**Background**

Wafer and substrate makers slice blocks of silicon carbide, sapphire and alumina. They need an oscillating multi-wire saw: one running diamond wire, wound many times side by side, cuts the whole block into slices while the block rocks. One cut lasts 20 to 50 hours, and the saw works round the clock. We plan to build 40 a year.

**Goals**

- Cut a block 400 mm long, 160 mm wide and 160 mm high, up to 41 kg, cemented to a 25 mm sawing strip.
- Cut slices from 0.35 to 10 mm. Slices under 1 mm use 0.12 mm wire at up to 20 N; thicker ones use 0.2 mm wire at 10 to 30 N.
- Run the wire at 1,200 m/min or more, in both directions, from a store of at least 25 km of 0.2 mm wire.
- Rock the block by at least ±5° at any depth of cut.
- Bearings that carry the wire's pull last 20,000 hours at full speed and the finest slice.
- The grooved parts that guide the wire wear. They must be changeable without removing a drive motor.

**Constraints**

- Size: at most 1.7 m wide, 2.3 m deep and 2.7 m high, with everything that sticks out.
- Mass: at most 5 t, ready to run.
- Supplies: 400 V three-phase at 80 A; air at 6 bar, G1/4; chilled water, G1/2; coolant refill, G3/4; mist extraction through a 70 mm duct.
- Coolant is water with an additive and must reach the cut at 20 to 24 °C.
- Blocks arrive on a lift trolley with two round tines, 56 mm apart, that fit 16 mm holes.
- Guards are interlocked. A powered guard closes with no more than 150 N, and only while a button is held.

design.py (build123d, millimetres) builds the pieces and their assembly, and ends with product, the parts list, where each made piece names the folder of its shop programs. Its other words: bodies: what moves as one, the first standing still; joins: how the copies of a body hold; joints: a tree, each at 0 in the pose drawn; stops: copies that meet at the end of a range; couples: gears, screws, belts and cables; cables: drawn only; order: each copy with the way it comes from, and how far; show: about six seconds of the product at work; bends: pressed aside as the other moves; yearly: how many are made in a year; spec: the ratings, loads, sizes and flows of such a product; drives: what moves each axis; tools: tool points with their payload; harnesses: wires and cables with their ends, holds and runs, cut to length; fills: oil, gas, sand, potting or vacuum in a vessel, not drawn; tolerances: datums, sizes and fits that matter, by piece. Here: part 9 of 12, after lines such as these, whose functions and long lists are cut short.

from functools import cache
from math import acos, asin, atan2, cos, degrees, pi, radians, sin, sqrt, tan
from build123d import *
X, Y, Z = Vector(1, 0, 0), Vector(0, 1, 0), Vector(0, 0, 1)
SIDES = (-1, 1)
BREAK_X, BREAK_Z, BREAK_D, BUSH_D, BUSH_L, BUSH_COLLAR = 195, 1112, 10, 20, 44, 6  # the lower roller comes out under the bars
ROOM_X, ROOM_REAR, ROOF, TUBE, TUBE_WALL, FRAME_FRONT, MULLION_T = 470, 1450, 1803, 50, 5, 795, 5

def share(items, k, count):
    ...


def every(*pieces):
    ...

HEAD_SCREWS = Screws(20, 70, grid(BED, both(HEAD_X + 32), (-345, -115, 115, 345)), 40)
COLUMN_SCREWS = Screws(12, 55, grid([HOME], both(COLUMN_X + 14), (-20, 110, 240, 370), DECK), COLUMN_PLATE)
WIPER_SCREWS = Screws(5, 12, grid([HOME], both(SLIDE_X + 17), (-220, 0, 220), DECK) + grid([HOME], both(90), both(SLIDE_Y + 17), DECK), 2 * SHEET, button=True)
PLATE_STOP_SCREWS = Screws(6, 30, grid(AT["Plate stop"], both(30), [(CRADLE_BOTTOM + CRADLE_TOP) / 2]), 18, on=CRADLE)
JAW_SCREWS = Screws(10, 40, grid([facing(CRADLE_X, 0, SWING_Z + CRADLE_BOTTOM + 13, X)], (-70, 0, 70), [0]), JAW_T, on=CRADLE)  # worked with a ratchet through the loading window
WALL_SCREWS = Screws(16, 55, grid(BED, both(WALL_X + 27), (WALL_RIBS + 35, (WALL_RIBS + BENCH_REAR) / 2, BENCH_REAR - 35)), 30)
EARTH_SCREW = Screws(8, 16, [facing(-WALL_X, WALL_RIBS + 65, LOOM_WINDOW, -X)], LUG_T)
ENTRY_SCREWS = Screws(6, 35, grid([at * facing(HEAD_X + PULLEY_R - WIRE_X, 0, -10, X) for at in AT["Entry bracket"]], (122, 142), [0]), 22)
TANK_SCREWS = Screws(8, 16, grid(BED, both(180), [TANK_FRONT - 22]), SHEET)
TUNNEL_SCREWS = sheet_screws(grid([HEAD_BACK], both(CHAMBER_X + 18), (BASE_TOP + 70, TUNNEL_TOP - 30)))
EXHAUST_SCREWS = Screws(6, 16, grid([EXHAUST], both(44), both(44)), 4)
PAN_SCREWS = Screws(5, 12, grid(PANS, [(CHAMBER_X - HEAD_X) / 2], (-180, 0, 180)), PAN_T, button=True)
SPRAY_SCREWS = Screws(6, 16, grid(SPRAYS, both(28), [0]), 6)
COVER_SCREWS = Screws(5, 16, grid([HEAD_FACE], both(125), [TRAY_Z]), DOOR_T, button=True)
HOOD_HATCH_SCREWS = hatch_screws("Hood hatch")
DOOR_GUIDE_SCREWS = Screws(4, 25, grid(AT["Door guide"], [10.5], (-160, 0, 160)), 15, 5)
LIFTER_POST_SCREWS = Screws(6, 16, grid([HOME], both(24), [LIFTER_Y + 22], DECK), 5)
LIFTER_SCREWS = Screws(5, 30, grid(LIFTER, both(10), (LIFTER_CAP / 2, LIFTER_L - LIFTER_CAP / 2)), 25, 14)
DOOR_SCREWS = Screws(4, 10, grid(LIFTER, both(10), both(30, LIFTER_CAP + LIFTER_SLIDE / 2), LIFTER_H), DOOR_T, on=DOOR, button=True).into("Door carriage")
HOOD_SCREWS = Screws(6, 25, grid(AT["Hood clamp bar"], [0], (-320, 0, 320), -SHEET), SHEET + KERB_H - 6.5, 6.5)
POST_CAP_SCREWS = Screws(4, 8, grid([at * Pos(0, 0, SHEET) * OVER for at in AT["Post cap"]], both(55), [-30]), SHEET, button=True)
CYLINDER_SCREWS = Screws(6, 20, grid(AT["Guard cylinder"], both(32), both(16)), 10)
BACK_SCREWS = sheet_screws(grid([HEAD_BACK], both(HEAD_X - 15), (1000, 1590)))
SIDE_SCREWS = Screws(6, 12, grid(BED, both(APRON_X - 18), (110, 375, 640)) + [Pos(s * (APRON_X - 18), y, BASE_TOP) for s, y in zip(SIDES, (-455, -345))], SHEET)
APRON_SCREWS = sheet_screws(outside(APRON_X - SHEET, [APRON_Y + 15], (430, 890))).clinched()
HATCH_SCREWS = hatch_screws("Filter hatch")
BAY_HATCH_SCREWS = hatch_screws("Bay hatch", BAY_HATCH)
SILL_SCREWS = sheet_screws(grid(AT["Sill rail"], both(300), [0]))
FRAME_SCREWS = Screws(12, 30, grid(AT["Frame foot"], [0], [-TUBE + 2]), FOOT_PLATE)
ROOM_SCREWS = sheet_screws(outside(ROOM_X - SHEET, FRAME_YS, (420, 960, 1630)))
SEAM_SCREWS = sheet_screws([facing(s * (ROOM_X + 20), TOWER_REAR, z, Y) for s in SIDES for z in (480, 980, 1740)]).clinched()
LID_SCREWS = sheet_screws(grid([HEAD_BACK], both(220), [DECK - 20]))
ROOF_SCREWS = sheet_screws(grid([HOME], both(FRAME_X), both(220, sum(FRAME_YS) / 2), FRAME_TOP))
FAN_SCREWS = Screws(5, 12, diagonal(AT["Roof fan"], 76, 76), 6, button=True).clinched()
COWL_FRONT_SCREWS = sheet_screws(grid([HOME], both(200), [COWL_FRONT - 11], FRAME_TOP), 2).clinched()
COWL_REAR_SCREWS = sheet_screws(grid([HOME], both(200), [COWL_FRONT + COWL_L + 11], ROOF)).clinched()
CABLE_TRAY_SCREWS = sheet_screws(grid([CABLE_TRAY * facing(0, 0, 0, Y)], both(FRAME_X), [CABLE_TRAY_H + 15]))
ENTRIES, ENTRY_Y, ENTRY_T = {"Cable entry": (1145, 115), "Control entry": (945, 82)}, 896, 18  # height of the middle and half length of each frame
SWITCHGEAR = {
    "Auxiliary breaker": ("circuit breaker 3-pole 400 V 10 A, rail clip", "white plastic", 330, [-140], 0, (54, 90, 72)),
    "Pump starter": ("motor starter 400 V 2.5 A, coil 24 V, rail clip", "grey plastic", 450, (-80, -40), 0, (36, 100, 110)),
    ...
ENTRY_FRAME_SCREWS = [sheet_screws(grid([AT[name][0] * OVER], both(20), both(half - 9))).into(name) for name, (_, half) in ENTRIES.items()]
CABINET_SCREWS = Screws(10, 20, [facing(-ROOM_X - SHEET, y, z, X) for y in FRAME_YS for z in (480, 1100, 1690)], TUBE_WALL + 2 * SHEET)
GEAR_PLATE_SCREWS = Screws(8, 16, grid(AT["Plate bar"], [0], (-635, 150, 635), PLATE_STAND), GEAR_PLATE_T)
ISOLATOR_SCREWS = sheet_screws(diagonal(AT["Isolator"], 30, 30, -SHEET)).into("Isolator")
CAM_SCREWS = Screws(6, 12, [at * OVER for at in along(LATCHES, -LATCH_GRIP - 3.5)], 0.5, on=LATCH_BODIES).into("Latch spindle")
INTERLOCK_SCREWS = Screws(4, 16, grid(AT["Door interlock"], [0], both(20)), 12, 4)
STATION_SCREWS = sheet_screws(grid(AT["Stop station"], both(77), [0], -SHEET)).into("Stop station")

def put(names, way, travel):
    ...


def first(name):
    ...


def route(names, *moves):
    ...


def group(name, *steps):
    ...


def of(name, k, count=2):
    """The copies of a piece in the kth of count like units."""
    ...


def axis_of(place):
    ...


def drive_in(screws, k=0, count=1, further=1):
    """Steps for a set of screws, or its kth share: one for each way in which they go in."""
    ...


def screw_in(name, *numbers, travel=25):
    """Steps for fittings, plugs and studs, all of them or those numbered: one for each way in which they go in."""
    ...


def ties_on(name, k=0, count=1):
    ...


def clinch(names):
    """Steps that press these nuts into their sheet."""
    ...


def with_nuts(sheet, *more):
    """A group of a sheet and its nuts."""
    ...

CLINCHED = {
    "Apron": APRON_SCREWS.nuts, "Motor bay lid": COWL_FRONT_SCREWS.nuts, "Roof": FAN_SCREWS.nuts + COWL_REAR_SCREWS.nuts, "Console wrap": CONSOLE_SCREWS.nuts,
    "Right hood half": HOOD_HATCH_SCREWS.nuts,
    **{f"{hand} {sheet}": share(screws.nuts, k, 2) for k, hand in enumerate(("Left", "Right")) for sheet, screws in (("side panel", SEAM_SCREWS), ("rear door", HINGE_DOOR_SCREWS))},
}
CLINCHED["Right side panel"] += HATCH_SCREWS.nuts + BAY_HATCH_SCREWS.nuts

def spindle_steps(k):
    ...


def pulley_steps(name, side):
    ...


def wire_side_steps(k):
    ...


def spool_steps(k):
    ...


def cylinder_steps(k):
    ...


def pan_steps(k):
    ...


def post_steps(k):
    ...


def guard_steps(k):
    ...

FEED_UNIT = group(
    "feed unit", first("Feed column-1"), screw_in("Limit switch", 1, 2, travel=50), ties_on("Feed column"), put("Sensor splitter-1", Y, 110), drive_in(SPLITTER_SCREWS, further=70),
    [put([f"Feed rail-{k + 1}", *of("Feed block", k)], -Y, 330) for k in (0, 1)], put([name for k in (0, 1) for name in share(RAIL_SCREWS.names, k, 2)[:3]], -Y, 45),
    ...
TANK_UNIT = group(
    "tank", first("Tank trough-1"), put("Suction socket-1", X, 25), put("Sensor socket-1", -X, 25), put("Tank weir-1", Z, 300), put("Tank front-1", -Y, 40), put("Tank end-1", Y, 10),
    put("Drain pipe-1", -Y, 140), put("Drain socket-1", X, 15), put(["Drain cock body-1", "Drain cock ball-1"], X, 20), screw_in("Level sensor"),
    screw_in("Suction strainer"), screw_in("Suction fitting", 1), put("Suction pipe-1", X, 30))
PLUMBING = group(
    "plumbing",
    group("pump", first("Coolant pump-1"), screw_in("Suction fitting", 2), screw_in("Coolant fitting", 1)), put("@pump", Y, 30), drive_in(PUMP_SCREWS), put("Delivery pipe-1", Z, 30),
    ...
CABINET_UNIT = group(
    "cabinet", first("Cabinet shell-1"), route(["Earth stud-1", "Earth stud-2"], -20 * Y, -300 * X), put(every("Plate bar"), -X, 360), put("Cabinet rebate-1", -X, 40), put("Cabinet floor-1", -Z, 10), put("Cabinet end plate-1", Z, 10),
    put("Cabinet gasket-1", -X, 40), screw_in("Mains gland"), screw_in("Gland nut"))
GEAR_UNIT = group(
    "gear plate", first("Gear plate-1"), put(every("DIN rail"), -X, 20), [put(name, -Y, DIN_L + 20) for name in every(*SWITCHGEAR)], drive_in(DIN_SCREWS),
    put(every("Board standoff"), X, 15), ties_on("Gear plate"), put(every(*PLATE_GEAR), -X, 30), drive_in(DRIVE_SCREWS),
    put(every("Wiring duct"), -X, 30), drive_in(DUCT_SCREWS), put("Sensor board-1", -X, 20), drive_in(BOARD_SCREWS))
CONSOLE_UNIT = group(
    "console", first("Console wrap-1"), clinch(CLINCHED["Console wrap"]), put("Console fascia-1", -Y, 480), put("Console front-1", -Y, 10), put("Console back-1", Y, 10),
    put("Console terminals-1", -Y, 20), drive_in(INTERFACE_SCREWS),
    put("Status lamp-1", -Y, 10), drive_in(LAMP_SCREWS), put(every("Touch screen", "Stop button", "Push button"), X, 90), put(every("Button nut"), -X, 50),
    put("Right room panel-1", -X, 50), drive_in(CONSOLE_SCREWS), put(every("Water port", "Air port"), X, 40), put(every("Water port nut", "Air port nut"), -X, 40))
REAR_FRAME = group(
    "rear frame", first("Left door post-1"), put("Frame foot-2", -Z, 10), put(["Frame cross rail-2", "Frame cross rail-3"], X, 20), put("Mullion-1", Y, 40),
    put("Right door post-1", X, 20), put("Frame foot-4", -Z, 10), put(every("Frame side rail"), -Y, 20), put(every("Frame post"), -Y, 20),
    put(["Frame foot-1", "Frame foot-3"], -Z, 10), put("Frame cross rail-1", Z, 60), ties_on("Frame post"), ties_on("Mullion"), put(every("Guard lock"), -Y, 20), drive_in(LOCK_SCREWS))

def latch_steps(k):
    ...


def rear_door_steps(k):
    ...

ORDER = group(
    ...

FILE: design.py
    group("head", first("Head frame-1"), screw_in("Gallery plug"), screw_in("Oil fitting", 2, 3), screw_in("Purge elbow"), ties_on("Head frame"),
          put(every("Front bar bush", "Rear bar bush"), Y, BUSH_L + 5)),
    put("@head", Z, 50), put(every("Head dowel"), Z, 75), drive_in(HEAD_SCREWS), put("Tunnel cover-1", Y, 20), drive_in(TUNNEL_SCREWS),
    cylinder_steps(0), cylinder_steps(1), drive_in(CYLINDER_SCREWS, further=60), PLUMBING, pan_steps(0), pan_steps(1), drive_in(PAN_SCREWS, further=60),
    [put(f"Back sheet-{k + 1}", Z, 800) for k in (0, 1)], drive_in(BACK_SCREWS),
    put(every("Break bar"), Y, 700), put(of("Break bar nut", 0), Y, 30), spindle_steps(2), spindle_steps(0), spindle_steps(1),
    group("exhaust", first("Exhaust duct-1"), put("Exhaust flange-1", -Y, 10)), put("@exhaust", Y, 30), drive_in(EXHAUST_SCREWS),
    [step for n in (1, 2) for step in (
        group(f"spray bar {n}", first(f"Spray feed pipe-{n}"), put(f"Spray plug-{n}", -Y, 10), put(f"Spray flange-{n}", Y, 50), put(f"Spray O-ring-{n}", -Y, 645)),
        put(f"@spray bar {n}", Y, 645),
        group(f"slit tube {n}", first(f"Spray tube-{n}"), put(f"Spray cap-{n}", -Y, 10), put(f"Spray ring-{n}", Y, 10)), put(f"@slit tube {n}", -Y, 645))],
    screw_in("Flush plug"), drive_in(SPRAY_SCREWS), put(every("Spray elbow"), Y, 30), put("Riser pipe-1", -X, 30), put("Riser pipe-2", X, 30),
    [put(f"Entry bracket-{k + 1}", s * X, 30) for k, s in enumerate(SIDES)], drive_in(ENTRY_SCREWS),
    pulley_steps("entry pulley", 0), pulley_steps("entry pulley", 1),
    put("Wiper-1", Z, 10), put("Wiper frame-1", Z, 10), drive_in(WIPER_SCREWS),
    put("Lifter post-1", Z, 30), drive_in(LIFTER_POST_SCREWS), put("Door interlock-3", -Y, 50), drive_in(INTERLOCK_SCREWS, 2, 3),
    FEED_UNIT, put("@feed unit", Z, 200), put(every("Column dowel"), Z, 55), drive_in(COLUMN_SCREWS),
    put("Clamp jaw-1", X, 60), drive_in(JAW_SCREWS), put("Door seal-1", -Y, 90), group("work", first("Work plate-1"), put("Work block-1", -Z, 10)), put("@work", -Y, 660),
    put("Plate stop-1", -Y, 200), drive_in(PLATE_STOP_SCREWS, 0, 2), post_steps(0), post_steps(1),
    put(["Door cylinder-1", "Door carriage-1"], -Y, 30), drive_in(LIFTER_SCREWS), put(every("Door guide"), -Y, 90), drive_in(DOOR_GUIDE_SCREWS), put("Front door-1", Z, 1000), drive_in(DOOR_SCREWS),
    put("Interlock tag-3", X, 60), put(of("Break bar nut", 1), Y, 30),
    group("wire unit", first("Wire frame-1"), ties_on("Wire frame"), wire_side_steps(0), wire_side_steps(1)), put("@wire unit", Y, 700),
    put(every("Wall dowel"), Z, 55), drive_in(WALL_SCREWS), drive_in(EARTH_SCREW), spool_steps(0), spool_steps(1),
    group("hood", first("Right hood half-1"), clinch(CLINCHED["Right hood half"]), put("Left hood half-1", -X, 20), put("Hood top-1", Z, 10), put("Hood nut-1", -Z, 760)),
    put("@hood", Z, 760), put(every("Hood clamp bar"), Z, 30), drive_in(HOOD_SCREWS), put("Hood hatch-1", X, 20), drive_in(HOOD_HATCH_SCREWS),
    with_nuts("Motor bay lid"), put("@motor bay lid", Z, 210), drive_in(LID_SCREWS), guard_steps(0), guard_steps(1),
    with_nuts("Left side panel"), put("@left side panel", -X, 60), with_nuts("Right side panel", put("Stop station-1", -X, 40), drive_in(STATION_SCREWS, 0, 2)),
    put("@right side panel", X, 60), drive_in(SIDE_SCREWS),
    put("Fill port-1", X, 40), put("Fill port nut-1", -X, 36), put("Fill pipe-1", -X, 24), put("Filter hatch-1", X, 20), drive_in(HATCH_SCREWS), put("Bay hatch-1", X, 20), drive_in(BAY_HATCH_SCREWS),
    put(every("Sill rail"), Z, 60), drive_in(SILL_SCREWS), TANK_UNIT, put("@tank", -Y, 950), route(TANK_SCREWS.names, 70 * Z, -250 * Y), with_nuts("Apron"), put("@apron", -Y, 40), drive_in(APRON_SCREWS),
    REAR_FRAME, put("@rear frame", Z, 1400), [route(share(FRAME_SCREWS.names, k, 2), 35 * Z, 150 * s * X) for k, s in enumerate(SIDES)],
    route("Cable tray-1", 2 * Y, 950 * X), drive_in(CABLE_TRAY_SCREWS),
    group("left wall", first("Left room panel-1"), put(every(*ENTRIES), X, 20), *map(drive_in, ENTRY_FRAME_SCREWS)), put("@left wall", -X, 60), drive_in(ROOM_SCREWS, 0, 2), drive_in(SEAM_SCREWS, 0, 2),
    CABINET_UNIT, put("@cabinet", -X, 80), drive_in(CABINET_SCREWS, further=TUBE), put(every("Cabinet nut"), -X, 360),
    rear_door_steps(0), rear_door_steps(1), CONSOLE_UNIT, put("@console", X, 80), drive_in(ROOM_SCREWS, 1, 2), drive_in(SEAM_SCREWS, 1, 2), screw_in("Air service unit"),
    with_nuts("Roof"), put("@roof", Z, 80), drive_in(ROOF_SCREWS), put(every("Roof fan"), Z, 20), drive_in(FAN_SCREWS), put("Fan cowl-1", Z, 100), drive_in(COWL_FRONT_SCREWS), drive_in(COWL_REAR_SCREWS),
    put(every("Post cap"), Z, 70), drive_in(POST_CAP_SCREWS), route("Stop station-2", -90 * Y, -300 * X), drive_in(STATION_SCREWS, 1, 2),
    GEAR_UNIT, put("@gear plate", -X, 350), drive_in(GEAR_PLATE_SCREWS), route(["Isolator-1", "Isolator handle-1"], -85 * Y, -220 * X), drive_in(ISOLATOR_SCREWS),
    put("Cabinet fan-1", Y, 80), put(every("Duct lid"), -X, 30), put(every("Cabinet fan")[1:], -Z, 80),
    group("cabinet door", first("Cabinet door-1"), put(every("Pivot nut"), X, 25), put("Door stiffener-1", X, 10), screw_in("Earth stud", 3), screw_in("Earth nut", 3), latch_steps(2)[:2]),
    route(["Earth nut-1", "Earth nut-2"], -45 * Y, -300 * X), put("@cabinet door", -X, 40), put(every("Pivot washer"), -X, 30), put("Door pivot-1", -Z, 20), put("Door pivot-2", Z, 20),
    # The cam and its screw are fitted with the door open
    [route(name, 15 * X, 540 * Z, 630 * Y, 110 * X, 80 * Y) for name in ("Latch cam-3", CAM_SCREWS.names[2])],
    put(every("Cabinet vent", "Lower vent"), Y, 80), {"put": ["Wire web-1"], "in_place": "wound"},
    group("drawer", first("Slice tray-1"), put("Lower cover-1", -Y, 10)), put("@drawer", -Y, 700), drive_in(COVER_SCREWS))["steps"]


# ---------------------------------------------------------------- Joins, joints and drives


def joined(how, these, those):
    """Joins the copies in turn; the shorter list is shared evenly among the longer."""
    count = max(len(these), len(those))
    return [[these[k * len(these) // count], those[k * len(those) // count], how] for k in range(count)]


# The screws and studs of pulleys, tension arms, pinion, sector and stop pins, and the guards' piston rods, go in with locking compound; they count as plain threads
JOINS = [join for how, these, those in (
    ("overmould", ["Upper roller sleeve", "Lower roller sleeve"], ["Roller core"]),
    ("press", ["Labyrinth ring"], ["Front shaft", "Rear shaft"]),  # shrunk on
    ("press", ["Nose bearing inner"], ["Front shaft", "Rear shaft"]),  # warmed, as are the next two
    ("press", ["Front bearing inner"], ["Front shaft"]),
    ("press", ["Rear bearing inner"], ["Rear shaft"]),
    ("press", ["Nose seal"], ["Spindle housing"]),
    ("press", ["Cap seal"], ["Rear cap"]),
    ("press", ["Front bar bush", "Column dowel"], ["Head frame"]),
    ("press", ["Head dowel", "Wall dowel"], ["Base"]),  # m6 in H7
    ("press", ["Pulley bearing outer"], ["Pulley wheel"]),
    ("press", ["Tail bearing inner"], ["Ball screw"]),
    ("press", ["Tail bearing outer"], ["Feed column"]),  # N7, and held by retaining compound too
    ("press", ["Drive pin"], ["Mandrel"]),
    ("press", ["Board standoff"], ["Gear plate"]),
    ("clamp", ["Disc coupling"], ["Rear shaft", "Mandrel"]),
    ("clamp", ["Disc coupling"], ["Roller motor shaft", "Spool motor shaft"]),
    ("clamp", ["Traverse coupling"], ["Traverse screw"]),
    ("clamp", ["Traverse coupling"], ["Traverse motor shaft"]),
    ("clamp", ["Tension arm"], ["Tension motor shaft"]),
    ("glue", ["Pulley tyre"], ["Pulley wheel"]),
    ("glue", ["Work block"], ["Work plate"]),
    ("glue", ["Guard window"], ["Left guard", "Right guard"]),  # elastic polyurethane
    ("glue", ["Rear window"], ["Left rear door", "Right rear door"]),
    ("glue", ["Cabinet gasket"], ["Cabinet rebate"]),
    ("glue", ["Interlock tag"], ["Left guard", "Right guard", "Front door"]),
    ("glue", ["Guard edge"], ["Left guard", "Right guard"]),
    ("glue", ["Pan seal"], ["Pan kerb"]),
    ("glue", ["Cheek bellows"], 2 * ["Splash floor"]),  # each to both halves
    ("glue", ["Door seal"], ["Head frame"]),
    ("linked", ["Wire pack"], ["Spool barrel"]),
    ("snap", ["Pulley circlip"], ["Pulley wheel"]),
    ("snap", ["Cabinet fan"], ["Cabinet shell", "Cabinet floor", "Cabinet floor"]),
    ("snap", ["Cabinet vent", "Lower vent"], ["Cabinet shell"]),
    ("snap", ["Touch screen"], ["Console fascia"]),
    ("snap", ["Duct lid"], ["Wiring duct"]),
    ("weld", ["Earth stud"], ["Cabinet shell", "Cabinet shell", "Cabinet door"]),  # capacitor discharge, masked for coating
    ("weld", ["Spool flange"], ["Spool barrel"]),  # MIG
    ("weld", ["Left post", "Right post"], ["Post foot"]),
    ("weld", ["Frame side rail"], ["Frame post"]),
    ("weld", ["Frame side rail"], ["Left door post", "Right door post"]),
    ("weld", ["Tank front", "Tank end", "Tank weir", "Suction socket", "Sensor socket"], ["Tank trough"]),  # TIG; outside seams are ground flush
    ("weld", ["Tank weir", "Tank front", "Drain socket"], ["Drain pipe"]),
    ("weld", ["Pan kerb"], ["Drip pan"]),
    ("weld", ["Lower cover"], ["Slice tray"]),
    ("weld", ["Exhaust flange"], ["Exhaust duct"]),
    ("weld", ["Wire tube"], ["Left post", "Right post"]),
    ("weld", ["Weld nut"], ["Splash floor"]),
    ("weld", ["Spray plug"], ["Spray feed pipe"]),
    ("weld", ["Spray flange"], ["Spray feed pipe"]),
    ("weld", ["Spray cap"], ["Spray tube"]),
    ("weld", ["Spray ring"], ["Spray tube"]),
    ("weld", ["Left hood half", "Right hood half", "Hood nut"], ["Hood top"]),
    ("weld", ["Left guard roof", "Right guard roof"], ["Left guard", "Right guard"]),
    ("weld", ["Cabinet floor", "Cabinet end plate", "Cabinet rebate", "Plate bar"], ["Cabinet shell"]),
    ("weld", ["Door stiffener", "Pivot nut"], ["Cabinet door"]),
    ("weld", ["Console front", "Console back", "Console fascia"], ["Console wrap"]),
) for join in joined(how, every(*these), every(*those))]
# Each cutting ring is swaged into its tube; the union nut that holds it can be undone, and is drawn as one with its fitting
PIPE_ENDS = {
    "Suction pipe-1": ["Suction fitting-1", "Suction fitting-2"], "Delivery pipe-1": ["Coolant fitting-1", "Coolant fitting-2"],
    "Filter pipe-1": ["Coolant fitting-3", "Coolant fitting-4"], "Manifold pipe-1": ["Coolant fitting-5", "Coolant fitting-6"],
    "Riser pipe-1": ["Coolant fitting-7", "Spray elbow-1"], "Riser pipe-2": ["Coolant fitting-8", "Spray elbow-2"],
    "Spray feed pipe-1": ["Spray elbow-1"], "Spray feed pipe-2": ["Spray elbow-2"], "Fill pipe-1": ["Fill port-1"],
    "Oil delivery pipe-1": ["Oil fitting-1", "Oil cooler fitting-1"], "Oil feed pipe-1": ["Oil cooler fitting-2", "Oil fitting-2"], "Oil return pipe-1": ["Oil fitting-3", "Oil elbow-1"],
    "Water inlet pipe-1": ["Water port-1", "Water elbow-1"], "Water link pipe-1": every("Water fitting"), "Water outlet pipe-1": ["Water elbow-2", "Water port-2"],
}
JOINS += [[end, tube, "crimp"] for tube, ends in PIPE_ENDS.items() for end in ends]
JOINS += joined("weld", ["Left hood half-1"], ["Right hood half-1"]) + joined("weld", ["Frame cross rail-1"], every("Frame post"))
JOINS += joined("weld", every("Frame foot"), ["Frame post-1", "Left door post-1", "Frame post-2", "Right door post-1"])
JOINS += [join for n in (2, 3) for join in joined("weld", [f"Frame cross rail-{n}"], every("Left door post", "Right door post", "Mullion"))]
JOINS += [join for name, gear in SWITCHGEAR.items() for join in joined("clamp", every(name), [f"DIN rail-{gear[4] + 1}"])]
JOINS += [join for sheet, nuts in CLINCHED.items() for join in joined("press", nuts, every(sheet))]


def joint(name, kind, place, on="frame", moves=None, axis=None, **more):
    return {"name": name, "type": kind, "on": on, "moves": moves or name, "at": [round(v, 3) for v in place.position],
            "axis": [round(v, 4) + 0 for v in axis or axis_of(place)], **more}


def stops(name, ends, *between):
    return [{"joint": name, "at": end, "between": copies} for end, copies in zip(ends, 2 * between)]
